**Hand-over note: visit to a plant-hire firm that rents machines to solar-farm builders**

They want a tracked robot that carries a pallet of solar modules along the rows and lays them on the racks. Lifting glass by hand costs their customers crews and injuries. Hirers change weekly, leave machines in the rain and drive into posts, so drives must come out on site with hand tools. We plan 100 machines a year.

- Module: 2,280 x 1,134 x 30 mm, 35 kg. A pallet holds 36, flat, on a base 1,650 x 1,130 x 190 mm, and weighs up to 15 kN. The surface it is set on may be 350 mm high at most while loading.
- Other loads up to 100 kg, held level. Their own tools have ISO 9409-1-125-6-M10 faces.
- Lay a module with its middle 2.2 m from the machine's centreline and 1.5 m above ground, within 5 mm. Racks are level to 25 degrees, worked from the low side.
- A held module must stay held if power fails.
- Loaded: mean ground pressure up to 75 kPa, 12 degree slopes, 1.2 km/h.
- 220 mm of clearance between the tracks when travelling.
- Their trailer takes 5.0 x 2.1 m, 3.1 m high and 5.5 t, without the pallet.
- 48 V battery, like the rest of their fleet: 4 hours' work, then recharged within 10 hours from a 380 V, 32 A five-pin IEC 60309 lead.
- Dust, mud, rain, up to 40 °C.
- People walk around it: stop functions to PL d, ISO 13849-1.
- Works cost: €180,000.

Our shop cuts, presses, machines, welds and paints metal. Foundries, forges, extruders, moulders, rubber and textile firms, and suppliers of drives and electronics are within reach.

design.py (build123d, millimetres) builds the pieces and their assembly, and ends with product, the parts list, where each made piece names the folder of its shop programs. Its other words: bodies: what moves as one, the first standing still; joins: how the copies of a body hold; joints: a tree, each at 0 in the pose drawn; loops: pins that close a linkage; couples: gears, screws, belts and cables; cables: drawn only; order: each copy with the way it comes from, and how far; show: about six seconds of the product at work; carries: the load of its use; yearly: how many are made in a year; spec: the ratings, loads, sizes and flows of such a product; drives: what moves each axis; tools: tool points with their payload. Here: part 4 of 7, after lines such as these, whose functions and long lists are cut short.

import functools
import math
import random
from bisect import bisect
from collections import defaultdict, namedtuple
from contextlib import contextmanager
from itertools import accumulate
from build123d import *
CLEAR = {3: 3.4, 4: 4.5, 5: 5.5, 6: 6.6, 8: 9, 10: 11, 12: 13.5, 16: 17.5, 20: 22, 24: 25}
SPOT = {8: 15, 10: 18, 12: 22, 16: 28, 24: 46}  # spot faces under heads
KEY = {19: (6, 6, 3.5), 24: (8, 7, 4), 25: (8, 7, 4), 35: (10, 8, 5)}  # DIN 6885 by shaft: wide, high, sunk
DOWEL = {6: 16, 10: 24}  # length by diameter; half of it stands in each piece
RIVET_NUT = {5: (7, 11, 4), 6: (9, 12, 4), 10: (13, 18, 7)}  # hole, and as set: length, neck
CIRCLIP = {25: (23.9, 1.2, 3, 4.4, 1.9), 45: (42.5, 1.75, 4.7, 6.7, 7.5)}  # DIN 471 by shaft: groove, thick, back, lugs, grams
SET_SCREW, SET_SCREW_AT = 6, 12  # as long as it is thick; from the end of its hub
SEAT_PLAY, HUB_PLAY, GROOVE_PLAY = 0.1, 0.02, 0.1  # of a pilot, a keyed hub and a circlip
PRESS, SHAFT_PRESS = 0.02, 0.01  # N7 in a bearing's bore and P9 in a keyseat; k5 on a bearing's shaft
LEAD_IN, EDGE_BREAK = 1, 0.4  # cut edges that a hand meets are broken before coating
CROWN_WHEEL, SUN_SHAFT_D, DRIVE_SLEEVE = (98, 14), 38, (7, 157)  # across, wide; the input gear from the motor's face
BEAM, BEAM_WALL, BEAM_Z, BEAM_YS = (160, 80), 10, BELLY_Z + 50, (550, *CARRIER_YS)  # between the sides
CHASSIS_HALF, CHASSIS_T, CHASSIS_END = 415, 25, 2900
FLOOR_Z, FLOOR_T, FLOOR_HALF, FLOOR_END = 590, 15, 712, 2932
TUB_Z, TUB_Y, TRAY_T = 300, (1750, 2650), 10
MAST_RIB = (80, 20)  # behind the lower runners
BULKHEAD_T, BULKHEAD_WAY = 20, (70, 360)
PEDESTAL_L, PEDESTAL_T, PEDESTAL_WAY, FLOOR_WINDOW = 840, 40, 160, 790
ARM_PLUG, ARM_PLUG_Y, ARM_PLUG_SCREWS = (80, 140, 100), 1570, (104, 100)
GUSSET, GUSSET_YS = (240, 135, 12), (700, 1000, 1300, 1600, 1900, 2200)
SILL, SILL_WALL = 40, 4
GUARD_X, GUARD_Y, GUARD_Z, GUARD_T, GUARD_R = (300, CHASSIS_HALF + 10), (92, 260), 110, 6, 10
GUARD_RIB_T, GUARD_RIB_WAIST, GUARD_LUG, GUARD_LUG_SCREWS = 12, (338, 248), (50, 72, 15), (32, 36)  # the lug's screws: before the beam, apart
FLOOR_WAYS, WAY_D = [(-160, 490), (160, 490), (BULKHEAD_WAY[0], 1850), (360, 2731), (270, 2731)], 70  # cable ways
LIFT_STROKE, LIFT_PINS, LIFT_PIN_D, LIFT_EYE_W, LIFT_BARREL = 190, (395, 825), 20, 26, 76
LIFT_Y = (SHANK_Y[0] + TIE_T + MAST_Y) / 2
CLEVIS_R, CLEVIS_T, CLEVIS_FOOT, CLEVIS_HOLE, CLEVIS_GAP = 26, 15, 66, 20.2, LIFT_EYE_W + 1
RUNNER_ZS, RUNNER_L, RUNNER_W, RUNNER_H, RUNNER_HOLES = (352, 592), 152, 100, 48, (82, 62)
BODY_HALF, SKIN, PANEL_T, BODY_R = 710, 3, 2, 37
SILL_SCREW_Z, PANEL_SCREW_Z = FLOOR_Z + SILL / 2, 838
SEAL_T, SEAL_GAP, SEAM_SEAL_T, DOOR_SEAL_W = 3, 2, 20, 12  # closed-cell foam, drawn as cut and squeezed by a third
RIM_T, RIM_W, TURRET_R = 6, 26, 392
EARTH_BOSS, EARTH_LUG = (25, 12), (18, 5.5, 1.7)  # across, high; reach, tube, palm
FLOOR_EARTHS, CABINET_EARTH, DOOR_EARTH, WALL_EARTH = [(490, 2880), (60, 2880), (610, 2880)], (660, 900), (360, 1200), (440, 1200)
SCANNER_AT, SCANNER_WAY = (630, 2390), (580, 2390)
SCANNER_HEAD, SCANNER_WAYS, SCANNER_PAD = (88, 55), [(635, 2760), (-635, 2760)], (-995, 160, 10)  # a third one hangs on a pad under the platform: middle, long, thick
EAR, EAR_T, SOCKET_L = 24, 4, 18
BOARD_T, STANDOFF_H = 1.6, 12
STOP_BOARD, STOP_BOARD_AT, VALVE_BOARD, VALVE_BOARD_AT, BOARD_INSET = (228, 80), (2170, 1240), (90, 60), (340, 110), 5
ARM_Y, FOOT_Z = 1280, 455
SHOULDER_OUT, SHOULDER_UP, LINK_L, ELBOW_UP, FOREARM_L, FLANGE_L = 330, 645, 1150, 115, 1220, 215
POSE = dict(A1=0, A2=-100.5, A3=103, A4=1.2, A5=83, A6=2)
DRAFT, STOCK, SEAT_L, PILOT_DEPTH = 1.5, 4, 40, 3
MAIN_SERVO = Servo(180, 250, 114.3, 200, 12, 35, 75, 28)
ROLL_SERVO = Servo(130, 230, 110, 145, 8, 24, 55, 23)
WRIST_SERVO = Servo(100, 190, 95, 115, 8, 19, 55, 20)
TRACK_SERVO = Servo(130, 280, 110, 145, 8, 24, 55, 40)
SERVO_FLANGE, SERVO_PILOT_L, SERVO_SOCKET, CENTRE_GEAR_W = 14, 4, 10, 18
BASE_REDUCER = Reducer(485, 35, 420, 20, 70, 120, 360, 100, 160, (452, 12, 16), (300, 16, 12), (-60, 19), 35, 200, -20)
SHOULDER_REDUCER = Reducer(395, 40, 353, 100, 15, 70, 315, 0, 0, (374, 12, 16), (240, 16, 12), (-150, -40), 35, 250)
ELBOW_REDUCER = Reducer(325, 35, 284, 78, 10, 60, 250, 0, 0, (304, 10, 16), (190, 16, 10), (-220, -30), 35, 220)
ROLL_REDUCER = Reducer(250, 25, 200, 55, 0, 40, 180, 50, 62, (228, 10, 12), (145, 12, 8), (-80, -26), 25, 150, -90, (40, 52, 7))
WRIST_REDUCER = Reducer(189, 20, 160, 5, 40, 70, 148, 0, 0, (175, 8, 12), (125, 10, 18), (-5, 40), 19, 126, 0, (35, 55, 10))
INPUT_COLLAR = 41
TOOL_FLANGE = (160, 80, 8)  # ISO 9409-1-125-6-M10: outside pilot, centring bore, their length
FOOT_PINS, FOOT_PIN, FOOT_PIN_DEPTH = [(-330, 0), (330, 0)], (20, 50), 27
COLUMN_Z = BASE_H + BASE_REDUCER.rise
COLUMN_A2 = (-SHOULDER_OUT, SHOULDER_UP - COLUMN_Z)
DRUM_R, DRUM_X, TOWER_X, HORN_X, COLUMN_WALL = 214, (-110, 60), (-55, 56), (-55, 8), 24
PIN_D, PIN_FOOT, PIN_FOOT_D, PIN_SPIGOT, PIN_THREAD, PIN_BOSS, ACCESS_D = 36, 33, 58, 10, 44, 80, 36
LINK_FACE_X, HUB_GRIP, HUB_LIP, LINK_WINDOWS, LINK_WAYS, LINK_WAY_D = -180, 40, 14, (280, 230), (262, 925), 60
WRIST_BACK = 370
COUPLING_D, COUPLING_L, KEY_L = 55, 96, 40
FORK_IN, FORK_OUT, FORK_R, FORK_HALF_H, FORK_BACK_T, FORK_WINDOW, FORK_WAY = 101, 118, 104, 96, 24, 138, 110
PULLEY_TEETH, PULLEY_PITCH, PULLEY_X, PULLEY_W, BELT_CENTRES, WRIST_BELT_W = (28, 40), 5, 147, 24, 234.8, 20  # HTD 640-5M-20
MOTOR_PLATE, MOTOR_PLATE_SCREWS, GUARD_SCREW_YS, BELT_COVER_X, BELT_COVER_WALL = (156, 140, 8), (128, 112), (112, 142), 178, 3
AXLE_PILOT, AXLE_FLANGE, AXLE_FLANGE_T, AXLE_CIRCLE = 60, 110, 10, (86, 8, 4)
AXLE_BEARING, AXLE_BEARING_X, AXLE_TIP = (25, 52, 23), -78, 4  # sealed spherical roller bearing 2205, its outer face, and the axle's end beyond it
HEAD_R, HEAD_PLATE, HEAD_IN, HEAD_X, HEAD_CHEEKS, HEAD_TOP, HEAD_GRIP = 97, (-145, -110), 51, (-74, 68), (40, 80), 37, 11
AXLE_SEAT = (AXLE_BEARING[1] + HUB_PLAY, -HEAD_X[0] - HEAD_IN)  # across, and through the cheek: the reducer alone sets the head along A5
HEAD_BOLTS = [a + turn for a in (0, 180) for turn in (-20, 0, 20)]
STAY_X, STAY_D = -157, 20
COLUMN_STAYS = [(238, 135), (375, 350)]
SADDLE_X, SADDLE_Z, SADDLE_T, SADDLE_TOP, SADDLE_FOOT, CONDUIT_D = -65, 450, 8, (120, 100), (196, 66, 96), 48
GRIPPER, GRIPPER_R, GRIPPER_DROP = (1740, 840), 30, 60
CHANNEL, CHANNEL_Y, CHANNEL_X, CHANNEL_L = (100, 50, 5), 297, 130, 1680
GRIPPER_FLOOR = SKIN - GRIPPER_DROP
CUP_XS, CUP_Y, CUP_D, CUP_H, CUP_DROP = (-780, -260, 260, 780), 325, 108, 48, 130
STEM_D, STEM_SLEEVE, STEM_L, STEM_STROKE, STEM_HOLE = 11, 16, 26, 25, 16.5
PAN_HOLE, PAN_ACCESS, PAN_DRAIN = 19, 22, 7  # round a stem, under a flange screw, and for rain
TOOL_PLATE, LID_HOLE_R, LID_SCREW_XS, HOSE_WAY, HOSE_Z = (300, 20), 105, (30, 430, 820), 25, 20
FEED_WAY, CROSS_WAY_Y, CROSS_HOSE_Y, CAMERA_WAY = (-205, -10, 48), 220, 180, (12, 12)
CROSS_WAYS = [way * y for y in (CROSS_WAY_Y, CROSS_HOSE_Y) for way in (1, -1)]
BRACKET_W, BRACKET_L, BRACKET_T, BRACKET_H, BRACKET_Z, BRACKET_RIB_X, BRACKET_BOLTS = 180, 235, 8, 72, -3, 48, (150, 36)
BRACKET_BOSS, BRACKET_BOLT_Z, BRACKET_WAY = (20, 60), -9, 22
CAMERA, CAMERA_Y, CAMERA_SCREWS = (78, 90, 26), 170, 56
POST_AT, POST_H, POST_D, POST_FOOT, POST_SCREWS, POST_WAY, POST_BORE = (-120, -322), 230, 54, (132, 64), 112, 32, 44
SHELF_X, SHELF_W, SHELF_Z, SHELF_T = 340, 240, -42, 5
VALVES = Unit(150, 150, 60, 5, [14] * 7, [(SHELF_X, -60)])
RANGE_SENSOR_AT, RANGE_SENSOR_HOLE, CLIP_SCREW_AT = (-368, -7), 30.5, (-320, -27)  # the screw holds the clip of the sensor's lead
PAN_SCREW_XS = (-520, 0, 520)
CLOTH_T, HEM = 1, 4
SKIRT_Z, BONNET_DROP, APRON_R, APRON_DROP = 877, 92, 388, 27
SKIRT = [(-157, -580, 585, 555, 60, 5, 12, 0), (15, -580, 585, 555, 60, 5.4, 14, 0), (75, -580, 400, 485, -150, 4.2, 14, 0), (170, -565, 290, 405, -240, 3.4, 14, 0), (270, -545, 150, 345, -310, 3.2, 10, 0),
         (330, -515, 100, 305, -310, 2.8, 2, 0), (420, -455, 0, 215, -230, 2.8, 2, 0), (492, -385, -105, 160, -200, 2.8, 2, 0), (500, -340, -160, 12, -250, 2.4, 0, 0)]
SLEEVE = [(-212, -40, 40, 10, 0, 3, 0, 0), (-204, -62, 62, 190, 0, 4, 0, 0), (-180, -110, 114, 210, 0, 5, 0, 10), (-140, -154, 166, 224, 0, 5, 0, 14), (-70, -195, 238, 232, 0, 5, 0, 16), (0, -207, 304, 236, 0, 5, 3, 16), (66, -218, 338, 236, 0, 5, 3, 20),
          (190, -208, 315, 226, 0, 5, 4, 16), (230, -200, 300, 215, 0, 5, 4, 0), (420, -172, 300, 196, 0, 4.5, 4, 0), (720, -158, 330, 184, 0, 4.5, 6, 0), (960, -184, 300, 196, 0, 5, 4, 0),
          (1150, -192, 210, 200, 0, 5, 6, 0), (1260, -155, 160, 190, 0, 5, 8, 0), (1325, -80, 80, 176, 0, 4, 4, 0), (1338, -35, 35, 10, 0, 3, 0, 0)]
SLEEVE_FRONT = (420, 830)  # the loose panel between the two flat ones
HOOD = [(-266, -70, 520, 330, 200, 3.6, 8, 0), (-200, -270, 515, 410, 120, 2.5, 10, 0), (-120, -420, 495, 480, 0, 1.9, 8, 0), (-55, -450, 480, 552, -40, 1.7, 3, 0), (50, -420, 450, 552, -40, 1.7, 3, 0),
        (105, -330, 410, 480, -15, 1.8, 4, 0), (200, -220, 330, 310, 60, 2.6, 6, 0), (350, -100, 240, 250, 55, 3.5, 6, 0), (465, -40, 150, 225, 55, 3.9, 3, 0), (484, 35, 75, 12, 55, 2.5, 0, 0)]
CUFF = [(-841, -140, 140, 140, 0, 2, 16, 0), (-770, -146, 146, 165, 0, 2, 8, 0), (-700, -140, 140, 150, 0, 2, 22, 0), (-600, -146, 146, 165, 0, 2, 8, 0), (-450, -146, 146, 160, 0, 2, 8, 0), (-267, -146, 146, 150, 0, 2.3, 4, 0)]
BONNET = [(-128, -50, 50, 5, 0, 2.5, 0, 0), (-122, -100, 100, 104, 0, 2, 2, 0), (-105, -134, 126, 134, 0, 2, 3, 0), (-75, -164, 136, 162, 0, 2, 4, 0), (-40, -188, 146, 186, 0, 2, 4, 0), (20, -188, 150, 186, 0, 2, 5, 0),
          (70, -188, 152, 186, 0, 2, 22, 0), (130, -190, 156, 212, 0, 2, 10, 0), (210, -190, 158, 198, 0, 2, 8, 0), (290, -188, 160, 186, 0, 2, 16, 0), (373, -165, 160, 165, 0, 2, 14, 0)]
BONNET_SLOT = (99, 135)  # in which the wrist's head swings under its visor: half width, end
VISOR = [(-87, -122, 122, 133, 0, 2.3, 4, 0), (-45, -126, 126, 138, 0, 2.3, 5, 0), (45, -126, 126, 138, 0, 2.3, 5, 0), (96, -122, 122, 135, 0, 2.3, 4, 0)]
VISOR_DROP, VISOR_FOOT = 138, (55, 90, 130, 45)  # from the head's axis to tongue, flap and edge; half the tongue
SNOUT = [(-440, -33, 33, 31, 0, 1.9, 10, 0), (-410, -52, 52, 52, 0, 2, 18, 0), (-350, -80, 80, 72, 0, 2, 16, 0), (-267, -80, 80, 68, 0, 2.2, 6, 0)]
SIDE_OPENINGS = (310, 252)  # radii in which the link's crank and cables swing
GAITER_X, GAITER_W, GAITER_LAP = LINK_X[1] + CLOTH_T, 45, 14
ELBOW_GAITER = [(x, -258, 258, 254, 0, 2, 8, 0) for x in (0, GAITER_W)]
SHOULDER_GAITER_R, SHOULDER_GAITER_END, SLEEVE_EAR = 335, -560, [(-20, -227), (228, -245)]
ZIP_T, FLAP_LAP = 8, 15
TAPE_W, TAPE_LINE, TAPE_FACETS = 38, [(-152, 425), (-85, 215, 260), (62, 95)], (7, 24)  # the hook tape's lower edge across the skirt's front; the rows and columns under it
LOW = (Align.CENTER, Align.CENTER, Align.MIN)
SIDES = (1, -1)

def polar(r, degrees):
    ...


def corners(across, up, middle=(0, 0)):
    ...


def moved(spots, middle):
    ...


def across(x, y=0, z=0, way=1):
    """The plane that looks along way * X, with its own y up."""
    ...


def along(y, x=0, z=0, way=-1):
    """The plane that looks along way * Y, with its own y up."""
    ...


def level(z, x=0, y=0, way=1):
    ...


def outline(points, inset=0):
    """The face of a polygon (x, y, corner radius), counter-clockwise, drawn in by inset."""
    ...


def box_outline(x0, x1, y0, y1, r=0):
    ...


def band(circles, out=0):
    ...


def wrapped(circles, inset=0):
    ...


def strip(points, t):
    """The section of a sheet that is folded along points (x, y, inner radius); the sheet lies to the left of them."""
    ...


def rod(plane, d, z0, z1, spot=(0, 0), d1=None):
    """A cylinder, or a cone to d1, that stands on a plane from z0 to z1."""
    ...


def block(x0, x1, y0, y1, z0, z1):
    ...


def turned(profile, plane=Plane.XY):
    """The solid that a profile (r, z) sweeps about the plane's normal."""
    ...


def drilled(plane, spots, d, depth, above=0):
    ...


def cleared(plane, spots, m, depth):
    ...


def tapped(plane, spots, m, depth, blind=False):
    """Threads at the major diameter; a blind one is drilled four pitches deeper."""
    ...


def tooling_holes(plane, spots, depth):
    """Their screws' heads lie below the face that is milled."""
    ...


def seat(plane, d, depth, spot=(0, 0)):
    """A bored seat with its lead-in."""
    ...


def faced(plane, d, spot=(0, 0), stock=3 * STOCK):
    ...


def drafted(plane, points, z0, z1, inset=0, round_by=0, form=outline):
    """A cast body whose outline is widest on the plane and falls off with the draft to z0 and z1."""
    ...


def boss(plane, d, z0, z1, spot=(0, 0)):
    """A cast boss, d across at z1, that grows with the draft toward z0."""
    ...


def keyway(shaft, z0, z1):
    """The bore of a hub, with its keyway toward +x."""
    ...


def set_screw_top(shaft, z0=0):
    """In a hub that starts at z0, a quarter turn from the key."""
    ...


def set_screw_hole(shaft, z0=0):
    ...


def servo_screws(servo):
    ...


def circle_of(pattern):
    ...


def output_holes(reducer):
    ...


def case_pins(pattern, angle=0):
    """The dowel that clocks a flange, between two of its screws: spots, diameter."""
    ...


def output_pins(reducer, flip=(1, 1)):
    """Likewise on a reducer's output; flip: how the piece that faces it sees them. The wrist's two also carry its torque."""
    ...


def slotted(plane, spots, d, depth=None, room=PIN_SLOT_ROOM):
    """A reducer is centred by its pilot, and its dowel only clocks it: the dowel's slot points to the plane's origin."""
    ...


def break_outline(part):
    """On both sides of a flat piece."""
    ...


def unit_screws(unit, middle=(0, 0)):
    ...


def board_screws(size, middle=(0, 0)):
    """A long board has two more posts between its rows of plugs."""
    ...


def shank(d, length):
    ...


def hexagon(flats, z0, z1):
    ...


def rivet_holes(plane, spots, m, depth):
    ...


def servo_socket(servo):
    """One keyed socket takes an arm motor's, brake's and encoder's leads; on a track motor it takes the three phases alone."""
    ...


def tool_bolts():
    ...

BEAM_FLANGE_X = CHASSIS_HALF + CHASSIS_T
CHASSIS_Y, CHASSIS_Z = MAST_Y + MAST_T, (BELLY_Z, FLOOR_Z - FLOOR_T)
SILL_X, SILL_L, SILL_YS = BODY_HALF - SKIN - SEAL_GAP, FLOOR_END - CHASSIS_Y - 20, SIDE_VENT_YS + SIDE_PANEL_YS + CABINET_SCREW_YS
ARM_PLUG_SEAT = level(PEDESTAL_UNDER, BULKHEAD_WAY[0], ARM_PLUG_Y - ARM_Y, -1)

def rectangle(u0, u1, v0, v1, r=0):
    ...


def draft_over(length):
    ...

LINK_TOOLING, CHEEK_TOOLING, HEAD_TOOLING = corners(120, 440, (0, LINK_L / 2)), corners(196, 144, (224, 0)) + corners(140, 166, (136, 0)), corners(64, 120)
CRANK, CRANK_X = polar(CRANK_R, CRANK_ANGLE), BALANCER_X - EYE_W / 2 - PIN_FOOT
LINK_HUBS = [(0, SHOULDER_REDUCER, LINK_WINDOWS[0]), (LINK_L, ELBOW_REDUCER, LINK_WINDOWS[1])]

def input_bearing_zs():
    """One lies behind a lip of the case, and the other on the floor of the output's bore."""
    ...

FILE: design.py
def make_input_shaft():
    """A5's reducer is sold with this keyed shaft in it. Its collar lies between its two bearings, and the pulley sits against its shoulder."""
    gear, (w, h, sunk) = WRIST_REDUCER, KEY[WRIST_REDUCER.shaft]
    (outer, inner), (journal, _, wide), shoulder = input_bearing_zs(), gear.input_bearing, FORK_OUT + gear.thick - PULLEY_X
    tip, r = shoulder - PULLEY_W, gear.shaft / 2
    with BuildPart() as part:
        add(turned([(0, tip), (r - LEAD_IN, tip), (r, tip + LEAD_IN), (r, shoulder), (0, shoulder)]))
        add([rod(Plane.XY, journal, shoulder, inner + wide), rod(Plane.XY, INPUT_COLLAR, outer + wide + GROOVE_PLAY / 2, inner - GROOVE_PLAY / 2)])
        add(block(0, r + h - sunk, -w / 2, w / 2, tip + 2, shoulder - 2))
    return part.part


def make_shaft_coupling():
    # Its two clamp hubs plug into each other through an elastic spider; they are drawn as one
    r, middle = COUPLING_D / 2, COUPLING_L / 2
    with BuildPart() as part:
        add(turned([(0, 0), (r, 0), (r, middle - 9), (r - 2, middle - 9), (r - 2, middle + 9), (r, middle + 9), (r, COUPLING_L), (0, COUPLING_L)]))
        keyway(ROLL_SERVO.shaft, 0, middle)
        keyway(ROLL_REDUCER.shaft, middle, COUPLING_L)
    return part.part


FORK_BACK = WRIST_BACK + PILOT_DEPTH
FORK_ACCESS = [polar(WRIST_REDUCER.ring[0] / 2, a + POSE["A5"] - 90) for a in HEAD_BOLTS]


def fork_blank():
    rise = 2 + draft_over(FORK_R)
    out, back, front, throat = FORK_OUT + rise, FORK_BACK + rise, -FORK_R - 20, WRIST_BACK - FORK_BACK_T - rise
    plan = [(-out, front), (-FORK_IN, front), (-FORK_IN, throat, 14), (FORK_IN, throat, 14), (FORK_IN, front), (out, front), (out, back, 12), (-out, back, 12)]
    side = outline([(-FORK_R, -FORK_R, FORK_R), (60, -FORK_R, 300), (160, -FORK_HALF_H, 300), (back + 20, -FORK_HALF_H), (back + 20, FORK_HALF_H), (160, FORK_HALF_H, 300), (60, FORK_R, 300), (-FORK_R, FORK_R, FORK_R)])
    return drafted(Plane.XY, plan, -FORK_R - 5, FORK_R + 5) & Solid.extrude(across(-2 * out) * side, (4 * out, 0, 0)), []


FORK_SPOT_D = 170  # faced under the bolts of the roll joint
FORK_SLOTS = [(along(WRIST_BACK, way=1), *output_pins(ROLL_REDUCER, (-1, 1))), (across(FORK_OUT), *case_pins(WRIST_REDUCER.case, 180))]


def make_wrist_fork():
    right, left, back = across(FORK_OUT), across(-FORK_OUT, way=-1), along(FORK_BACK, way=1)
    through = FORK_OUT - FORK_IN + 1
    with BuildPart() as part:
        add(fork_blank()[0])
        for plane in (right, left, back):
            faced(plane, 3 * WRIST_BACK)
        seat(back, ROLL_REDUCER.out + SEAT_PLAY, PILOT_DEPTH)
        drilled(back, [(0, 0)], FORK_WAY, SEAT_L)
        faced(along(WRIST_BACK - FORK_BACK_T), FORK_SPOT_D, stock=10)
        cleared(along(WRIST_BACK, way=1), output_holes(ROLL_REDUCER), ROLL_REDUCER.ring[1], FORK_BACK_T)
        seat(right, WRIST_REDUCER.body + SEAT_PLAY, through)
        tapped(right, circle_of(WRIST_REDUCER.case) + corners(*MOTOR_PLATE_SCREWS, (BELT_CENTRES, 0)), 8, through)
        drilled(right, [(BELT_CENTRES, 0)], FORK_WINDOW, through)
        tapped(right, [(y, 0) for y in GUARD_SCREW_YS], 6, through)
        seat(left, AXLE_PILOT + SEAT_PLAY, through)
        tapped(left, circle_of(AXLE_CIRCLE), AXLE_CIRCLE[1], through)
        drilled(left, [(-y, z) for y, z in FORK_ACCESS], 18, through)  # for the driver
        for slot in FORK_SLOTS:
            slotted(*slot)
        tooling_holes(right, CHEEK_TOOLING, through)
        tooling_holes(left, [(-y, z) for y, z in CHEEK_TOOLING], through)
    return part.part


def make_motor_plate():
    w, h, t = MOTOR_PLATE
    with BuildPart() as part:
        with BuildSketch():
            RectangleRounded(w, h, 10)
            Circle(WRIST_SERVO.pilot / 2 + 0.25, mode=Mode.SUBTRACT)
            with Locations(corners(*MOTOR_PLATE_SCREWS)):
                SlotOverall(CLEAR[8] + 5, CLEAR[8], mode=Mode.SUBTRACT)  # to tension the belt
        extrude(amount=t)
        tapped(level(t), servo_screws(WRIST_SERVO), WRIST_SERVO.screw, t)
    return part.part


PULLEY_R = [teeth * PULLEY_PITCH / (2 * math.pi) - 0.57 for teeth in PULLEY_TEETH]
PULLEYS = [(0, 0, PULLEY_R[1]), (BELT_CENTRES, 0, PULLEY_R[0])]


def make_pulley(k):
    r, rim = PULLEY_R[k], (PULLEY_W - WRIST_BELT_W) / 2 - 0.5
    with BuildPart() as part:
        with BuildSketch():
            Circle(r)
            with PolarLocations(r - 0.6, PULLEY_TEETH[k]):
                Circle(1.55, mode=Mode.SUBTRACT)
        extrude(amount=PULLEY_W)
        add([rod(Plane.XY, 2 * r + 7, z, z + rim) for z in (0, PULLEY_W - rim)])
        keyway(WRIST_SERVO.shaft, 0, PULLEY_W)
        set_screw_hole(WRIST_SERVO.shaft)
    return part.part


def make_wrist_belt():
    with BuildPart() as part:
        extrude(Face(Wire(band(PULLEYS, 1.6)), [Wire(band(PULLEYS))]), WRIST_BELT_W, dir=(0, 0, 1))
    return part.part


COVER_GRIP = 28


def make_belt_cover():
    top, rim, legs = BELT_COVER_X - FORK_OUT, PULLEY_X - FORK_OUT, [(y, 0) for y in GUARD_SCREW_YS]
    with BuildPart() as part:
        extrude(level(rim) * wrapped(PULLEYS, -7 - BELT_COVER_WALL), top - rim, dir=(0, 0, 1))
        fillet(part.edges().group_by(Axis.Z)[-1], 4)
        extrude(level(rim) * wrapped(PULLEYS, -7), top - rim - BELT_COVER_WALL, dir=(0, 0, 1), mode=Mode.SUBTRACT)
        add([rod(Plane.XY, 18, 0, top, spot) for spot in legs])
        drilled(level(top), legs, 13, top - COVER_GRIP)
        cleared(level(COVER_GRIP), legs, 6, COVER_GRIP)
    return part.part


def axle_stub_groove():
    """For the bearing's circlip: diameter, from, to."""
    (d, t, *_), start = CIRCLIP[AXLE_BEARING[0]], FORK_OUT + AXLE_BEARING_X + AXLE_BEARING[2]
    return d, start, start + t + GROOVE_PLAY


def axle_stub_profile():
    """From the fork's outer face inward."""
    shoulder, r = FORK_OUT + AXLE_BEARING_X, (AXLE_BEARING[0] + SHAFT_PRESS) / 2
    end, pilot = shoulder + AXLE_BEARING[2] + AXLE_TIP, FORK_OUT - FORK_IN
    return [(AXLE_FLANGE / 2, -AXLE_FLANGE_T), (AXLE_FLANGE / 2, 0), (AXLE_PILOT / 2, 0), (AXLE_PILOT / 2, pilot - LEAD_IN), (AXLE_PILOT / 2 - LEAD_IN, pilot), (r + 8, pilot), (r + 2.5, shoulder), (r, shoulder), (r, end - LEAD_IN), (r - LEAD_IN, end)]


def make_wrist_axle():
    profile, (d, *groove) = axle_stub_profile(), axle_stub_groove()
    with BuildPart() as part:
        add(turned([(0, profile[0][1]), *profile, (0, profile[-1][1])]))
        add(rod(Plane.XY, AXLE_PILOT, *groove) - rod(Plane.XY, d, *groove), mode=Mode.SUBTRACT)
        cleared(Plane.XY, circle_of(AXLE_CIRCLE), AXLE_CIRCLE[1], AXLE_FLANGE_T)
    return part.part


HEAD_PARTING, HEAD_DECK = HEAD_PLATE[0] - STOCK, HEAD_PLATE[1] - 3
HEAD_FACE = HEAD_X[1] + PILOT_DEPTH


def head_blank():
    parting, top = level(HEAD_PARTING), HEAD_DECK
    body = boss(Plane.XY, 2 * HEAD_R - 2, HEAD_PARTING, top)
    for way, face, half, r in ((-1, -HEAD_X[0], HEAD_CHEEKS[0], 32), (1, HEAD_FACE, HEAD_CHEEKS[1], 12)):
        lean, slope = draft_over(HEAD_TOP - HEAD_PARTING), draft_over(-HEAD_PARTING)
        xs = sorted((way * HEAD_IN, way * (face + 2 + lean)))
        side = outline([(-half - slope, HEAD_PARTING), (half + slope, HEAD_PARTING), (half + slope - lean, HEAD_TOP, r), (lean - slope - half, HEAD_TOP, r)])
        body += drafted(parting, rectangle(*xs, -2 * half, 2 * half), 0, HEAD_TOP - HEAD_PARTING + 5) & Solid.extrude(across(-HEAD_R - 10) * side, (2 * HEAD_R + 20, 0, 0))
    return body + [boss(Plane.XY, 16, top - 2, HEAD_PLATE[1] + 2, spot) for spot in servo_screws(WRIST_SERVO)], []


HEAD_SHOULDER = HEAD_PLATE[1] + 4  # the cheeks are faced from here up
HEAD_SLOTS = [(across(HEAD_X[1]), *output_pins(WRIST_REDUCER), HEAD_X[1] - HEAD_IN), (level(HEAD_PLATE[0], way=-1), *case_pins(WRIST_REDUCER.case))]


def make_wrist_head():
    under, right, left = level(HEAD_PLATE[0], way=-1), across(HEAD_FACE), across(HEAD_X[0], way=-1)
    bolts = [polar(WRIST_REDUCER.ring[0] / 2, a) for a in HEAD_BOLTS]
    with BuildPart() as part:
        add(head_blank()[0])
        faced(under, 3 * HEAD_R)
        add([block(x, 2 * x, -HEAD_R, HEAD_R, HEAD_SHOULDER, HEAD_R) for x in (HEAD_X[0], HEAD_FACE)], mode=Mode.SUBTRACT)
        seat(under, WRIST_REDUCER.body + SEAT_PLAY, WRIST_REDUCER.back + 1)
        drilled(under, [(0, 0)], WRIST_SERVO.pilot + SEAT_PLAY, HEAD_PLATE[1] - HEAD_PLATE[0])
        tapped(under, circle_of(WRIST_REDUCER.case), WRIST_REDUCER.case[1], 14, blind=True)
        drilled(level(HEAD_PLATE[1] + 4), servo_screws(WRIST_SERVO), 20, 4)
        tapped(level(HEAD_PLATE[1]), servo_screws(WRIST_SERVO), WRIST_SERVO.screw, SEAT_L)
        seat(right, WRIST_REDUCER.out + SEAT_PLAY, PILOT_DEPTH)
        cleared(across(HEAD_X[1]), bolts, WRIST_REDUCER.ring[1], HEAD_GRIP)
        drilled(across(HEAD_X[1] - HEAD_GRIP - 6, way=-1), bolts, SPOT[10], 6)
        seat(left, *AXLE_SEAT)
        for slot in HEAD_SLOTS:
            slotted(*slot)
        tooling_holes(under.offset(-WRIST_REDUCER.back - 1), HEAD_TOOLING, SEAT_L)
    return part.part


STAY_L = HORN_X[0] - STAY_X


def make_jacket_stay():
    with BuildPart() as part:
        add(hexagon(STAY_D - 3, 0, STAY_L))
        shank(10, 15)
        tapped(level(STAY_L), [(0, 0)], 6, 16)
    return part.part


# ================================================================ gripper
GRIPPER_HALF = (GRIPPER[0] / 2, GRIPPER[1] / 2)
CUPS = [(x, way * CUP_Y) for way in (-1, 1) for x in CUP_XS]
PAN_SCREWS = [(x, way * CUP_Y) for way in SIDES for x in PAN_SCREW_XS]
CHANNEL_MID = GRIPPER_FLOOR + CHANNEL[0] / 2
POST_BOLTS = [(POST_AT[0] + way * POST_SCREWS / 2, POST_AT[1]) for way in SIDES]


def channel_section():
    """Its back is on y = 0 and its flanges point to -y."""
    h, w, t = CHANNEL
    return [(0, -h / 2), (0, h / 2), (-w, h / 2), (-w, h / 2 - t), (-t, h / 2 - t), (-t, t - h / 2), (-w, t - h / 2), (-w, -h / 2)]


def channel(length):
    extrude(Plane.YZ * outline(channel_section()), length / 2, both=True)


def rail_nuts(front):
    return [(way * x, CHANNEL_Y - CUP_Y) for way in SIDES for x in LID_SCREW_XS] + moved(POST_BOLTS * front, (0, CHANNEL_Y))

def make_cup_rail(front):
    h, _, t = CHANNEL
    with BuildPart() as part:
        channel(CHANNEL_L)
        drilled(level(-h / 2, way=-1), [(x, CUP_Y - CHANNEL_Y) for x in CUP_XS], STEM_HOLE, t)
        rivet_holes(level(-h / 2, way=-1), [(x, CUP_Y - CHANNEL_Y) for x in PAN_SCREW_XS], 5, t)
        rivet_holes(level(h / 2), rail_nuts(front), 6, t)
        drilled(along(-t, z=-CHANNEL_MID), [(x, HOSE_Z) for x in CUP_XS + (0,) * front], HOSE_WAY, t)
        if front:
            drilled(along(-t, z=-CHANNEL_MID), [FEED_WAY[:2]], FEED_WAY[2], t)
            drilled(level(h / 2), moved([POST_AT], (0, CHANNEL_Y)), POST_WAY, t)
    return part.part


def make_cross_rail():
    with BuildPart() as part:
        channel(2 * CHANNEL_Y)
        drilled(along(0, way=1), [(y, HOSE_Z - CHANNEL_MID) for y in CROSS_WAYS], HOSE_WAY, CHANNEL[2])
    return part.part


TOOL_SLOT = (Plane.XY, *case_pins(WRIST_REDUCER.ring))


def make_tool_plate():
    with BuildPart() as part:
        extrude(level(PILOT_DEPTH) * box_outline(-CHANNEL_X, CHANNEL_X, -TOOL_PLATE[0] / 2, TOOL_PLATE[0] / 2), -TOOL_PLATE[1])
        seat(level(PILOT_DEPTH), TOOL_FLANGE[0] + SEAT_PLAY, PILOT_DEPTH)
        slotted(*TOOL_SLOT)
        cleared(Plane.XY, tool_bolts(), WRIST_REDUCER.ring[1], TOOL_PLATE[1])
    return part.part


def make_gripper_shelf():
    with BuildPart() as part:
        extrude(box_outline(SHELF_X - SHELF_W / 2, SHELF_X + SHELF_W / 2, -CHANNEL_Y, CHANNEL_Y), -SHELF_T)
        tapped(Plane.XY, unit_screws(VALVES, VALVES.at[0]), VALVES.screw, SHELF_T)
        tapped(Plane.XY, board_screws(VALVE_BOARD, VALVE_BOARD_AT), 4, SHELF_T)
    return part.part


def make_gripper_pan():
    """Each bay between the rails drains at its edges."""
    drains = corners(GRIPPER[0] - 40, GRIPPER[1] - 40) + [(way * (GRIPPER[0] / 2 - 35), 0) for way in SIDES]
    drains += [spot for x in (CHANNEL_X - 15, CHANNEL_X + CHANNEL[1] + 15) for spot in corners(2 * x, 2 * CHANNEL_Y - 20)]
    with BuildPart() as part:
        with BuildSketch():
            RectangleRounded(*GRIPPER, GRIPPER_R)
        extrude(amount=SKIN)
        break_outline(part)
        drilled(level(SKIN), CUPS, PAN_HOLE, SKIN)
        cleared(level(SKIN), PAN_SCREWS, 5, SKIN)
        drilled(level(SKIN), tool_bolts(), PAN_ACCESS, SKIN)
        drilled(level(SKIN), drains, PAN_DRAIN, SKIN)
    return part.part


def make_gripper_rim(front):
    (x, y), r = GRIPPER_HALF, GRIPPER_R - SKIN
    with BuildPart() as part:
        extrude(level(GRIPPER_FLOOR) * strip([(-x, 0), (-x, -y, r), (x, -y, r), (x, 0)], SKIN), CHANNEL[0])
        if front:
            cleared(along(-y), corners(*BRACKET_BOLTS, (0, BRACKET_BOLT_Z)), 6, SKIN)
            drilled(along(-y), [(0, CAMERA_WAY[0])], CAMERA_WAY[1], SKIN)
            drilled(across(x), [RANGE_SENSOR_AT], RANGE_SENSOR_HOLE, SKIN)
            rivet_holes(across(x), [CLIP_SCREW_AT], 6, SKIN)
    return part.part


def lid_bolts(way):
    return [(way * x, side * CUP_Y) for x in LID_SCREW_XS for side in SIDES]


def make_gripper_lid(way):
    x, y = GRIPPER_HALF
    with BuildPart() as part:
        extrude(outline([(way * 0.5, -y), (way * x, -y, GRIPPER_R), (way * x, y, GRIPPER_R), (way * 0.5, y)][::way]), SKIN)
        break_outline(part)
        drilled(level(SKIN), [(0, 0)], 2 * LID_HOLE_R, SKIN)
        cleared(level(SKIN), lid_bolts(way) + POST_BOLTS * (way < 0), 6, SKIN)
        if way < 0:
            drilled(level(SKIN), [POST_AT], POST_BORE, SKIN)
    return part.part


BOSS_L = GRIPPER_HALF[1] - SKIN - CHANNEL_Y - CHANNEL[2]


def make_bracket_boss():
    """Carries the camera's bracket from the cup rail, so that the thin rim doesn't."""
    with BuildPart() as part:
        Box(*BRACKET_BOSS, BOSS_L, align=LOW)
        tapped(level(BOSS_L), [(0, way * BRACKET_BOLTS[1] / 2) for way in SIDES], 6, 16, blind=True)
    return part.part


def make_bracket_foot():
    with BuildPart() as part:
        with BuildSketch():
            RectangleRounded(BRACKET_W, BRACKET_H, 4)
        extrude(amount=BRACKET_T)
        cleared(level(BRACKET_T), corners(*BRACKET_BOLTS, (0, BRACKET_BOLT_Z - BRACKET_Z)), 6, BRACKET_T)
        drilled(level(BRACKET_T), [(0, CAMERA_WAY[0] - BRACKET_Z)], BRACKET_WAY, BRACKET_T)
    return part.part


def make_bracket_shelf():
    w = BRACKET_W / 2 - 10
    with BuildPart() as part:
        extrude(outline([(-w, -BRACKET_L, 12), (w, -BRACKET_L, 12), (w, 0), (-w, 0)]), BRACKET_T)
        cleared(level(BRACKET_T), corners(CAMERA_SCREWS, CAMERA_SCREWS, (0, -CAMERA_Y)), 5, BRACKET_T)
    return part.part


def make_bracket_rib():
    with BuildPart() as part:
        extrude(outline([(30 - BRACKET_L, 0), (30 - BRACKET_L, -8), (-20, 18 - BRACKET_H), (0, 18 - BRACKET_H), (0, 0)]), BRACKET_T)
    return part.part


def make_camera():
    w, l, h = CAMERA
    with BuildPart() as part:
        extrude(box_outline(-w / 2, w / 2, -l / 2, l / 2, 6), -h)
        drilled(level(-h, way=-1), [(0, way * 26) for way in SIDES], 22, 3)
        tapped(Plane.XY, corners(CAMERA_SCREWS, CAMERA_SCREWS), 5, 12)
    return part.part


POST_MOUTH = along(50, z=POST_H - 2, way=1)


def make_conduit_post():
    r = POST_D / 2
    with BuildPart() as part:
        with BuildSketch():
            RectangleRounded(*POST_FOOT, 8)
        extrude(amount=8)
        add([rod(Plane.XY, POST_D, 0, POST_H), rod(Plane.XY, POST_D + 16, 0, 74), block(-r - 22, r + 22, -8, 8, 46, 74)])
        add([rod(Plane.XY, POST_D + 4, POST_H - r - 4, POST_H + r), rod(POST_MOUTH, POST_D + 2, -50, 0)])
        fillet(part.edges().group_by(Axis.Z)[-1].filter_by(GeomType.CIRCLE), 0.9)
        add([rod(Plane.XY, POST_BORE, 0, POST_H + r - 4), rod(POST_MOUTH, POST_BORE - 2, -50, 0)], mode=Mode.SUBTRACT)
        cleared(level(8), [(way * POST_SCREWS / 2, 0) for way in SIDES], 6, 8)
    return part.part


STEM_END = CUP_H - CUP_DROP  # below the pan


def make_stem_sleeve():
    with BuildPart() as part:
        add([hexagon(24, -8, 0), rod(Plane.XY, STEM_SLEEVE, 0, STEM_L)])
        Hole(STEM_D / 2 + 0.04)
    return part.part


def make_stem_plunger():
    with BuildPart() as part:
        add([rod(Plane.XY, STEM_D, STEM_END - 12, STEM_L), rod(Plane.XY, 13, STEM_L, STEM_L + 14), rod(Plane.XY, 13, STEM_END, -8 - STEM_STROKE), hexagon(17, STEM_END, STEM_END + 7)])
        Hole(3)
    return part.part


def make_cup():
    r = CUP_D / 2
    outside = [(13, 0), (15, -10), (0.78 * r, -26), (0.8 * r, -31), (0.58 * r, -36), (r, 2 - CUP_H), (r, -CUP_H)]
    inside = [(r - 4, -CUP_H), (0.42 * r, -36), (0.68 * r, -29), (10, -13), (STEM_D / 2, -13), (STEM_D / 2, 0)]
    with BuildPart() as part:
        add(turned(outside + inside))
    return part.part


# ================================================================ jacket: coated fabric, sewn from panels
def stations(rows, step):
    """Rows at short steps; pleated stretches get a crest and a valley every 36."""
    found = []
    for a, b in zip(rows, rows[1:]):
        count = max(1, round((b[0] - a[0]) / (18 if a[7] or b[7] else step)))
        found += [[u + (v - u) * k / count for u, v in zip(a, b)] for k in range(count)]
    return found + [list(rows[-1])]


def arch(row, legs, sag):
    """legs: how far the sides hang straight; sag."""
    x, w0, w1, high, crown, full = row[:6]
    foot = HEM + min(legs, high)
    quarter = lambda w, n: [Vector(x, crown + (w - crown) * math.cos(t) ** (2 / n), foot + high * math.sin(t) ** (2 / n)) for t in (math.pi * k / 240.01 for k in range(121))]
    return [Vector(x, w0, HEM - 0.01), *quarter(w0, full - sag), *quarter(w1, full)[-2::-1], Vector(x, w1, HEM - 0.01)]


def drape(rows, steps, folds, seed, lean=0, legs=0, sag=0):
    """The inside of a panel that arches over z = 0 along x: the rows, with their gathers, pleats and long loose folds (count, height)."""
    chance, found = random.Random(seed), stations(rows, steps[0])
    arches = [arch(row, legs, sag) for row in found]
    lengths = [[0, *accumulate((b - a).length for a, b in zip(fine, fine[1:]))] for fine in arches]
    girth, first, last = max(run[-1] for run in lengths), rows[0][0], rows[-1][0]
    columns = 2 * round(girth / steps[1] / 2)
    waves = [(chance.uniform(0.4, 1), chance.uniform(0, 6), chance.uniform(50, 110)) for _ in range(columns + 1)]
    ridges = [(Vector(chance.uniform(first, last), chance.uniform(0, girth)), Vector(polar(1, chance.uniform(-65, 65))), chance.uniform(130, 300), chance.uniform(45, 80), chance.uniform(0.5, 1)) for _ in range(folds[0])]
    grid = []
    for i, (row, fine, run) in enumerate(zip(found, arches, lengths)):
        points, size = [], min(1, max(row[3] - 12, 0) / 110, run[-1] / 300)
        for j, (strength, phase, wave) in enumerate(waves):
            u, hem = j / columns, min(1, 0.5 * min(j, columns - j))
            u += hem * (0.3 * math.sin(row[0] / wave + phase) / columns * (not lean) + lean * (row[0] - first) / girth * math.sin(math.pi * u) * (1 - u))
            k = min(bisect(run, u * run[-1]), len(run) - 1)
            here = fine[k - 1] + (fine[k] - fine[k - 1]) * ((u * run[-1] - run[k - 1]) / (run[k] - run[k - 1]))
            way = (fine[k] - fine[k - 1]).normalized()
            loose = 0
            for middle, heading, long, wide, high in ridges:
                off = Vector(row[0], u * girth) - middle
                loose = max(loose, high * (1 - abs(off.dot(heading)) / long) * max(0, 1 - abs(off.cross(heading).Z) / wide))
            gather = row[6] * (j % 2) * (float(0.06 < u < 0.42) if lean else strength * (0.75 + 0.25 * math.sin(row[0] / wave * 2 + phase)))
            out = size * (hem * (folds[1] * loose * (not row[7]) + gather) + row[7] * (i % 2) * min(1, max(0, 4 - 7 * u)))
            points.append(here + (Vector(0, -way.Z, way.Y) if 0 < j < columns else Vector(0, 1 if j else -1, 0)) * out)
        grid.append([Vector(points[0].X, points[0].Y, 0), *points, Vector(points[-1].X, points[-1].Y, 0)])
    return hemmed(grid)


def hemmed(grid):
    """Each end runs straight over half the width of its hem."""
    inward = lambda row, way: [p + Vector(way * HEM / 2, 0, 0) for p in row]
    return [grid[0], inward(grid[0], 1), *grid[1:-1], inward(grid[-1], -1), grid[-1]]


def facets(grid):
    for i in range(len(grid) - 1):
        for j in range(len(grid[0]) - 1):
            a, b, c, d = (i, j), (i + 1, j), (i + 1, j + 1), (i, j + 1)
            shorter = (grid[i][j] - grid[i + 1][j + 1]).length < (grid[i + 1][j] - grid[i][j + 1]).length
            yield from ((a, b, c), (a, c, d)) if shorter else ((a, b, d), (b, c, d))


def outer_face_of(grid):
    normals = {}
    for facet in facets(grid):
        points = [grid[i][j] for i, j in facet]
        normal = (points[1] - points[0]).cross(points[2] - points[0]).normalized()
        for k, corner in enumerate(facet):
            normals[corner] = normals.get(corner, Vector()) + normal * (points[k - 1] - points[k]).get_angle(points[k - 2] - points[k])
    flat = lambda n, i, j: Vector(n.X * (0 < i < len(grid) - 1), n.Y, n.Z * (0 < j < len(grid[0]) - 1)).normalized()
    return [[p + flat(normals[i, j], i, j) * CLOTH_T for j, p in enumerate(row)] for i, row in enumerate(grid)]


def rims(grid):
    return grid[0], grid[-1], [row[0] for row in grid], [row[-1] for row in grid]


def cloth(inside):
    outside = outer_face_of(inside)
    sides = [[grid[i][j] for i, j in facet] for facet in facets(inside) for grid in (inside, outside)]
    sides += [a + b[::-1] for a, b in zip(rims(inside), rims(outside))]
    with BuildPart() as part:
        add(Solid(Shell([Face(Wire.make_polygon(side)) for side in sides])), clean=False)
    return part.part


@functools.cache
def panel(name):
    if name == "facing":
        return facing()
    if name == "shoulder gaiter":
        return shoulder_gaiter()
    return drape(*{"skirt": (SKIRT, (42, 21), (60, 50), 3, 1.7), "sleeve": (SLEEVE, (44, 36), (34, 22), 5), "hood": (HOOD, (42, 36), (36, 30), 8, 0, 0, 0.55), "cuff": (CUFF, (42, 24), (10, 12), 2),
                   "bonnet": (BONNET, (32, 22), (26, 22), 4, 0, BONNET_DROP), "visor": (VISOR, (30, 22), (8, 6), 7, 0, VISOR_DROP), "snout": (SNOUT, (30, 17), (3, 8), 6),
                   "elbow gaiter": (ELBOW_GAITER, (22, 26), (0, 0), 9)}[name])


def facing():
    """The sleeve's loose inner panel, which takes its hems from the sleeve."""
    hems = [(row[0].X, -row[-1].Y, -row[0].Y) for row in panel("sleeve") if SLEEVE_FRONT[0] <= row[0].X <= SLEEVE_FRONT[1]]
    grid = []
    for i, (s, w0, w1) in enumerate(hems):
        swell = min(1, 0.55 * min(i, len(hems) - 1 - i))
        crease = lambda u: abs((s / 330 + 1.6 * u) % 1 - 0.5) * 30 + abs((s / 520 - 2.2 * u) % 1 - 0.5) * 18
        points = [Vector(s, w0 + (w1 - w0) * u, 2 * HEM + swell * crease(u)) for u in (0.01, *(k / 12 for k in range(1, 12)), 0.99)]
        grid.append([Vector(s, w0, 0), Vector(s, w0, HEM), *points, Vector(s, w1, HEM), Vector(s, w1, 0)])
    return hemmed(grid)


def shoulder_gaiter():
    """Carries the skirt's gathers on over the joint, and runs down behind the crank."""
    y, z, r = COLUMN_A2[0], COLUMN_A2[1] - SKIRT_UP, SHOULDER_GAITER_R
    rim = [(p.Y, p.Z) for p in panel("skirt")[0] if p.Y < y + r / 5]
    rim += moved([polar(r + 6 * (k % 2), 5 * k) for k in range(14, -1, -1)], (y, z)) + [(y + r, HEM), (y + r, 0)]
    return hemmed([[Vector(x, u, v) for u, v in rim] for x in (0, GAITER_W)])


def make_jacket_panel(name):
    return cloth(panel(name))


def make_bonnet(side):
    """Three panels off one block: the back (0), and a cheek on each side of the slot."""
    (half, end), far = BONNET_SLOT, 2 * WRIST_BACK
    with BuildPart() as part:
        add(make_jacket_panel("bonnet"), clean=False)
        add(block(-far, end, side * half, side * far, -HEM, far) if side else block(end, far, -far, far, -HEM, far), mode=Mode.INTERSECT, clean=False)
    return part.part


def make_shoulder_gaiter():
    far = 2 * SHOULDER_GAITER_R
    with BuildPart() as part:
        add(make_jacket_panel("shoulder gaiter"), clean=False)
        add(block(-far, far, SHOULDER_GAITER_END, far, -HEM, far), mode=Mode.INTERSECT, clean=False)
    return part.part


def flat_panel(points, holes, lap=None):
    """A flat panel, cut to points; holes: (x, y, diameter); lap: a face that reaches on over a gaiter."""
    with BuildPart() as part:
        with BuildSketch():
            Polygon(*points, align=None)
            if lap:
                add(lap)
            for x, y, d in holes:
                with Locations((x, y)):
                    Circle(d / 2, mode=Mode.SUBTRACT)
        extrude(amount=CLOTH_T, dir=(0, 0, 1))
    return part.part


def end_of(name, k):
    return [(p.Y, p.Z) for p in outer_face_of(panel(name))[k]][::-1]


def hems_of(name, start=-1e4, end=1e4):
    rows = [(inner[0].X, outer) for inner, outer in zip(panel(name), outer_face_of(panel(name))) if start <= inner[0].X <= end]
    return [(x, row[0].Y) for x, row in rows] + [(x, row[-1].Y) for x, row in reversed(rows)]


SKIRT_UP = SKIRT_Z - FOOT_Z - COLUMN_Z


def make_skirt_side():
    (y, z), chord = COLUMN_A2, math.sqrt(APRON_R ** 2 - STAY_X ** 2)
    rim = [(u, v) for u, v in end_of("skirt", 0) if u > y - 0.4 * SIDE_OPENINGS[0]]
    holes = [(y, z - SKIRT_UP, 2 * SIDE_OPENINGS[0])] + [(u, v - SKIRT_UP, CLEAR[6]) for u, v in COLUMN_STAYS]
    return flat_panel(rim + [(rim[-1][0], -APRON_DROP), (chord, -APRON_DROP), (chord, 0)], holes)


def make_skirt_apron():
    with BuildPart() as part:
        Cylinder(APRON_R, CLOTH_T, align=LOW)
        split(bisect_by=across(STAY_X), keep=Keep.BOTTOM)
    return part.part


def make_skirt_flap():
    """Covers the turret's hole where the skirt's hem lies inside it."""
    hem = [(row[-1].X, row[-1].Y - FLAP_LAP) for row in panel("skirt") if row[-1].X > 0]
    with BuildPart() as part:
        with BuildSketch():
            Polygon(*hem, (hem[-1][0], hem[0][1]), align=None)
            Circle(TURRET_R + FLAP_LAP, mode=Mode.INTERSECT)
        extrude(amount=CLOTH_T, dir=(0, 0, 1))
    return part.part


def make_zip():
    """Shuts the sleeve down the front of the link."""
    seam = [(row[0].X, row[0].Y) for row in outer_face_of(panel("sleeve")) if SLEEVE[8][0] <= row[0].X <= SLEEVE[11][0]]
    with BuildPart() as part:
        extrude(outline([(x, y - ZIP_T) for x, y in seam] + seam[::-1]), HEM, dir=(0, 0, 1))
    return part.part


def make_hook_tape():
    """Runs down across the skirt's gathers, and follows them."""
    inner, outer = ([row[2:TAPE_FACETS[1]] for row in grid[1:TAPE_FACETS[0]]] for grid in (panel("skirt"), outer_face_of(panel("skirt"))))
    top = [[b + (b - a) * 2 for a, b in zip(*rows)] for rows in zip(inner, outer)]
    sides = [[grid[i][j] for i, j in facet] for facet in facets(inner) for grid in (outer, top)]
    sides += [side for a, b in zip(rims(outer), rims(top)) for k in range(len(a) - 1) for side in ((a[k], a[k + 1], b[k + 1]), (a[k], b[k + 1], b[k]))]
    with BuildPart() as part:
        add(Solid(Shell([Face(Wire.make_polygon(side)) for side in sides])), clean=False)
        extrude(Plane.XZ * strip(TAPE_LINE, TAPE_W), 2 * TURRET_R, dir=FRONT, mode=Mode.INTERSECT, clean=False)
    return part.part


def make_sleeve_side(k):
    s, gear, _ = LINK_HUBS[k]
    span = (panel("facing")[-1][0].X, 1e4) if k else (-1e4, panel("facing")[0][0].X)
    holes = [(s, 0, gear.out + 2 * HUB_LIP + 6), (LINK_WAYS[k], 0, LINK_WAY_D + 6)] + [(CRANK[1], CRANK[0], PIN_BOSS + 2)] * (not k)
    lap = Face(Wire.make_circle(ELBOW_GAITER[0][2] + GAITER_LAP, level(0, s))) if k else outline([*SLEEVE_EAR, *((u, 0) for u, _ in reversed(SLEEVE_EAR))])
    return flat_panel(hems_of("sleeve", *span), holes, lap)


def make_hood_side_panel():
    return flat_panel(hems_of("hood"), [(0, 0, 2 * SIDE_OPENINGS[1])])


def make_hood_front():
    return flat_panel(end_of("hood", 0), [(ELBOW_UP, -STAY_X, 2 * CUFF[-1][2] - 20), (SADDLE_Z, SADDLE_X - STAY_X, CONDUIT_D + 4)])


def make_bonnet_collar():
    rim = end_of("bonnet", -1)
    return flat_panel(rim + [(rim[-1][0], -15), (-70, -62), (70, -62), (rim[0][0], -15)], [(0, BONNET_DROP, ROLL_REDUCER.out + 6)])


def make_visor_foot():
    (tongue, flap, edge, half), side = VISOR_FOOT, -VISOR[0][0]
    return flat_panel([(half, tongue), (half, flap), (side, flap), (side, edge), (-side, edge), (-side, flap), (-half, flap), (-half, tongue)], [])


# ================================================================ where each copy sits, in the order of assembly
PLACES, BODIES, JOINS, JOINTS, COUPLES, FASTENERS = defaultdict(list), {"chassis": []}, [], [], [], {}
ORDER, OPEN_STEPS, OPEN_BODY = [], [], ["chassis"]
UP, DOWN, RIGHT, LEFT, FRONT, REAR = (0, 0, 1), (0, 0, -1), (1, 0, 0), (-1, 0, 0), (0, -1, 0), (0, 1, 0)
HANDS = {1: "right", -1: "left"}
STANDARDS = {"Cap screw": "ISO4762", "Button screw": "ISO7380", "Hexagon bolt": "ISO4017", "Set screw": "ISO4026"}


def at(*frames):
    """The place that a chain of planes and locations leads to."""
    return functools.reduce(lambda a, b: a * b, [frame.location if isinstance(frame, Plane) else frame for frame in frames])


def point(place, *local):
    return [round(v, 3) for v in at(place, Pos(*local) if local else Pos()).position]


def heading(place, local=UP):
    return [round(v, 6) for v in at(place, Pos(local)).position - at(place).position]


def copies(name, places, body=None):
    first = len(PLACES[name]) + 1
    PLACES[name] += [at(place) for place in places]
    names = [f"{name}-{first + k}" for k in range(len(places))]
    BODIES.setdefault(body or OPEN_BODY[-1], []).extend(names)
    return names


def step(names, way=None, travel=0, then=None, **how):
    """then: one more move, or a list of them, from where the first one ends to the open."""
    if then:
        how["path"] = [[round(v * travel, 3) for v in way], *map(list, then if isinstance(then[0], list) else [then])]
    elif way:
        how.update({"from": list(way), "travel": travel})
    (OPEN_STEPS[-1] if OPEN_STEPS else ORDER).append({"put": names, **how})


def put(name, place, travel=0, way=None, join=None, body=None, **how):
    """Fits one copy, which comes from its own +z unless a way is given; join: the kind, and the copies that it is joined to."""
    copy, = copies(name, [place], body)
    step([copy], travel and (way or heading(place)), travel, **how)
    JOINS.extend([copy, other, join[0]] for other in (join or ())[1:])
    return copy


def screws(kind, d, length, face, spots, body=None, travel=None, then=None):
    # Every screw goes in with thread locker, which isn't listed as a join
    name = f"{kind} M{d}x{length}"
    FASTENERS[name] = {"bought": f"{STANDARDS[kind]} M{d}x{length}"}
    step(copies(name, [at(face, Pos(*spot)) for spot in spots], body), heading(face), travel or length + 1, then)


def nuts(d, face, spots, travel, then=None):
    FASTENERS[f"Nut M{d}"] = {"bought": f"ISO4032 M{d}"}
    step(copies(f"Nut M{d}", [at(face, Pos(*spot)) for spot in spots]), heading(face), travel, then)


def rivet_nuts(m, face, spots, wall):
    names = copies(f"Rivet nut M{m}", [at(face, Pos(*spot)) for spot in spots])
    step(names, heading(face), RIVET_NUT[m][1] + 1)
    JOINS.extend([name, wall, "crimp"] for name in names)


def put_hub(name, place, shaft, z0, travel, way=None, body=None):
    """A gear or pulley slides on over its key, and a set screw holds it there."""
    hub = put(name, place, travel, way, body=body)
    screws("Set screw", SET_SCREW, SET_SCREW, at(place, set_screw_top(shaft, z0)), [(0, 0)], body, 30)
    return hub


@contextmanager
def aside(name, way=None, travel=0, body=None, **how):
    """What is fitted inside this block is built apart, and then put on as one."""
    OPEN_STEPS.append([])
    OPEN_BODY.append(body or OPEN_BODY[-1])
    yield
    OPEN_BODY.pop()
    ORDER.append({"group": name, "steps": OPEN_STEPS.pop()})
    step(["@" + name], way, travel, **how)


@contextmanager
def on_body(body):
    OPEN_BODY.append(body)
    yield
    OPEN_BODY.pop()


def joint(name, on, moves, place, kind="hinge", axis=UP, **more):
    JOINTS.append({"name": name, "type": kind, "on": on, "moves": moves, "at": point(place), "axis": heading(place, axis), **more})


def bearing(size, place, way, travel, inner, outer, outer_join="press"):
    """inner, outer: the body and the copy that each ring is fast to."""
    rings = [copies(f"Bearing {size} {side} ring", [place], body)[0] for side, (body, _) in (("inner", inner), ("outer", outer))]
    step(rings, way, travel)
    JOINS.extend([ring_copy, seat_copy, join] for ring_copy, (_, seat_copy), join in zip(rings, (inner, outer), ("press", outer_join)))


SERVOS = {"Main servo": MAIN_SERVO, "Roll servo": ROLL_SERVO, "Wrist servo": WRIST_SERVO, "Track servo": TRACK_SERVO}
REDUCERS = {"Base reducer": BASE_REDUCER, "Shoulder reducer": SHOULDER_REDUCER, "Elbow reducer": ELBOW_REDUCER, "Roll reducer": ROLL_REDUCER, "Wrist reducer": WRIST_REDUCER}
Motor, MOTORS = namedtuple("Motor", "stator rotor body socket"), {}


def put_servo(name, axis, place, travel=0):
    """A motor's rotor is a body of its own, named after its axis."""
    parts = {part: copies(f"{name} {part}", [place], f"{axis} rotor" if part == "rotor" else None)[0] for part in ("housing", "stator", "rotor", "brake", "encoder")}
    step(list(parts.values()), travel and heading(place, DOWN), travel)
    joint(f"{axis} rotor", OPEN_BODY[-1], f"{axis} rotor", place)
    MOTORS[axis] = Motor(parts["stator"], parts["rotor"], OPEN_BODY[-1], at(place, servo_socket(SERVOS[name])))
    return parts["rotor"]


def bolt_servo(name, place, length):
    screws("Cap screw", SERVOS[name].screw, length, at(place, level(-SERVO_FLANGE, way=-1)), servo_screws(SERVOS[name]))


def fit_geared_servo(name, axis, place, length, gear, ahead, output, ratio, stage=None):
    """The reducer's input gear goes on the motor's shaft first; ahead: where the reducer's flange lies; stage: the joint of a shaft between motor and axis."""
    with aside(f"{axis} motor", heading(place, DOWN), 230):
        put_servo(name, axis, place)
        start = REDUCERS[gear].sleeve[0] if gear in REDUCERS else DRIVE_SLEEVE[0]
        pinion = put_hub(f"{gear} input gear", at(place, Pos(0, 0, ahead)), SERVOS[name].shaft, start, 80, body=f"{axis} rotor")
    bolt_servo(name, place, length)
    geared(f"{axis} rotor", stage or axis, ratio, (pinion, output))


def fit_dowels(holder, frame, plane, spots, d, join="press", body=None):
    face = at(frame, plane)
    names = copies(f"Dowel pin {d}", [at(face, Pos(*spot, -DOWEL[d] / 2)) for spot in spots], body)
    step(names, heading(face), DOWEL[d])
    JOINS.extend([name, holder, join] for name in names)


def fit_reducer(name, place, output_place, output_body, length, from_back=False, output=None, input_zs=(), input_body=None):
    """Bolts a reducer's case on, and returns its output. Its dowels are first set in it with retaining compound, so that no press bears on its main bearings."""
    gear = REDUCERS[name]
    parts = [copies(f"{name} {part}", [place])[0] for part in ("case", "bearings", "seal")]
    parts += [copies(f"{name} input bearing", [at(place, Pos(gear.offset, 0, z))])[0] for z in input_zs]
    parts += (copies(f"{name} input shaft", [place], input_body) if input_body else []) + copies(output or f"{name} output", [output_place], output_body)
    with aside(f"reducer to the {output_body}", heading(place, DOWN if from_back else UP), (gear.rise if from_back else gear.back) + 15):
        step(parts)
        fit_dowels(parts[0], place, level(gear.thick) if from_back else level(0, way=-1), *case_pins(gear.case), "glue")
        fit_dowels(parts[-1], output_place, level(gear.rise), *(case_pins(gear.ring) if output else output_pins(gear)), "glue", output_body)
    screws("Cap screw", gear.case[1], length, at(place, level(0, way=-1) if from_back else level(gear.thick)), circle_of(gear.case))
    return parts[-1]


def geared(follows, drive, ratio, between):
    COUPLES.append({"follows": follows, "drive": drive, "ratio": ratio, "between": list(between), "unit": True})


def fit_unit(name, unit, place, length):
    put(name, place, 20)
    screws("Cap screw", unit.screw, length, at(place, Pos(0, 0, EAR_T)), unit_screws(unit))


def fit_board(name, size, place):
    step(copies("Standoff", [at(place, Pos(*spot)) for spot in board_screws(size)]), heading(place), 7)
    put(name, at(place, Pos(0, 0, STANDOFF_H)), 20)
    screws("Cap screw", 4, 8, at(place, Pos(0, 0, STANDOFF_H + BOARD_T)), board_screws(size))


EARTHS = {}


def fit_earth(name, face, sheet=None):
    """A screw of its own for each earth wire, on a face that is masked for painting; thin sheet gets a boss for it."""
    reach, d, t = EARTH_LUG
    if sheet:
        put("Earth boss", face, 5, join=("weld", sheet))
        face = at(face, Pos(0, 0, EARTH_BOSS[1]))
    put("Earth lug", face, 5)
    screws("Cap screw", 6, 10, at(face, Pos(0, 0, t)), [(0, 0)])
    EARTHS[name] = at(face, along(-reach, z=d / 2))

# ---------------------------------------------------------------- chassis
def weld_chassis():
    floor = put("Floor", Pos(0, 0, FLOOR_Z))
    sides = [put("Chassis side", across(x), 20, DOWN, ("weld", floor)) for x in (CHASSIS_HALF, -CHASSIS_HALF - CHASSIS_T)]
    mast = put("Mast plate", along(CHASSIS_Y), 20, FRONT, ("weld", floor, *sides))
    put("Mast rib", Pos(0, CHASSIS_Y + MAST_RIB[0] / 2, RUNNER_ZS[0]), 120, DOWN, ("weld", mast, *sides))
    bulkheads = [put("Bulkhead", along(ARM_Y + way * (PEDESTAL_L + BULKHEAD_T) / 2 + BULKHEAD_T / 2), 300, DOWN, ("weld", floor, *sides)) for way in SIDES]
    pedestal = put("Pedestal plate", Pos(0, ARM_Y, FOOT_Z), 220, DOWN, ("weld", *sides, *bulkheads))
    put("Battery tray", Pos(0, 0, TUB_Z), 30, DOWN, ("weld", *sides, bulkheads[0]))
    for way, side in zip(SIDES, sides):
        for y in GUSSET_YS:
            put("Gusset", along(y - way * GUSSET[2] / 2, way * (CHASSIS_HALF + CHASSIS_T), CHASSIS_Z[1], -way).offset(-GUSSET[2]), 20, (way, 0, 0), ("weld", floor, side))
        put("Sill", Pos(way * (SILL_X - SILL / 2), (CHASSIS_Y + FLOOR_END) / 2, SILL_SCREW_Z) * Rot(Z=90) * Rot(X=90 - 90 * way), 20, UP, ("weld", floor))
    for y in BEAM_YS:
        put("Cross beam", Pos(0, y, BEAM_Z), 100, DOWN, ("weld", *sides))
        for way, side in zip(SIDES, sides):
            put("Beam flange", across(way * BEAM_FLANGE_X, y, way=way), 20, join=("weld", side))
    for way in SIDES:
        put("Guard lug", across(way * (GUARD_X[0] + GUARD_RIB_T + GUARD_LUG[2] / 2) - GUARD_LUG[2] / 2), 20, FRONT, ("weld", "Cross beam-1"))
    for x in (CLEVIS_GAP / 2, -CLEVIS_GAP / 2 - CLEVIS_T):
        put("Clevis lug", across(x, LIFT_Y, LIFT_PINS[1]), 20, FRONT, ("weld", mast))
    for x, y in FOOT_PINS:
        put("Dowel pin", Pos(x, ARM_Y + y, FOOT_Z - FOOT_PIN[1] / 2), 30, join=("press", pedestal))
    for k, way in enumerate(SIDES, 1):
        rivet_nuts(6, across(way * SILL_X, way=way), [(way * y, SILL_SCREW_Z) for y in SILL_YS], f"Sill-{k}")
        put("Sill seal", across(way * (SILL_X + SEAL_T / 2) - SEAL_T / 2, z=SILL_SCREW_Z), 10, (way, 0, 0), ("glue", f"Sill-{k}"))
    put("Bulkhead grommet", along(ARM_Y + PEDESTAL_L / 2, *BULKHEAD_WAY), 30, join=("snap", bulkheads[0]))
    put("Pedestal grommet", Pos(0, ARM_Y, FOOT_Z), 50, join=("snap", pedestal))
    plug = at(Pos(0, ARM_Y, FOOT_Z), ARM_PLUG_SEAT)
    put("Arm connector", plug, 120)
    screws("Cap screw", 8, 16, at(plug, Pos(0, 0, EAR_T)), corners(*ARM_PLUG_SCREWS))
    for spot in FLOOR_WAYS:
        put("Floor grommet", Pos(*spot, FLOOR_Z), 25, join=("snap", floor))
    for k, spot in enumerate(FLOOR_EARTHS):
        fit_earth(("floor", k), Pos(*spot, FLOOR_Z))
    for spot in (SCANNER_WAY, *SCANNER_WAYS):
        put("Sensor grommet", Pos(*spot, FLOOR_Z), 25, join=("snap", floor))
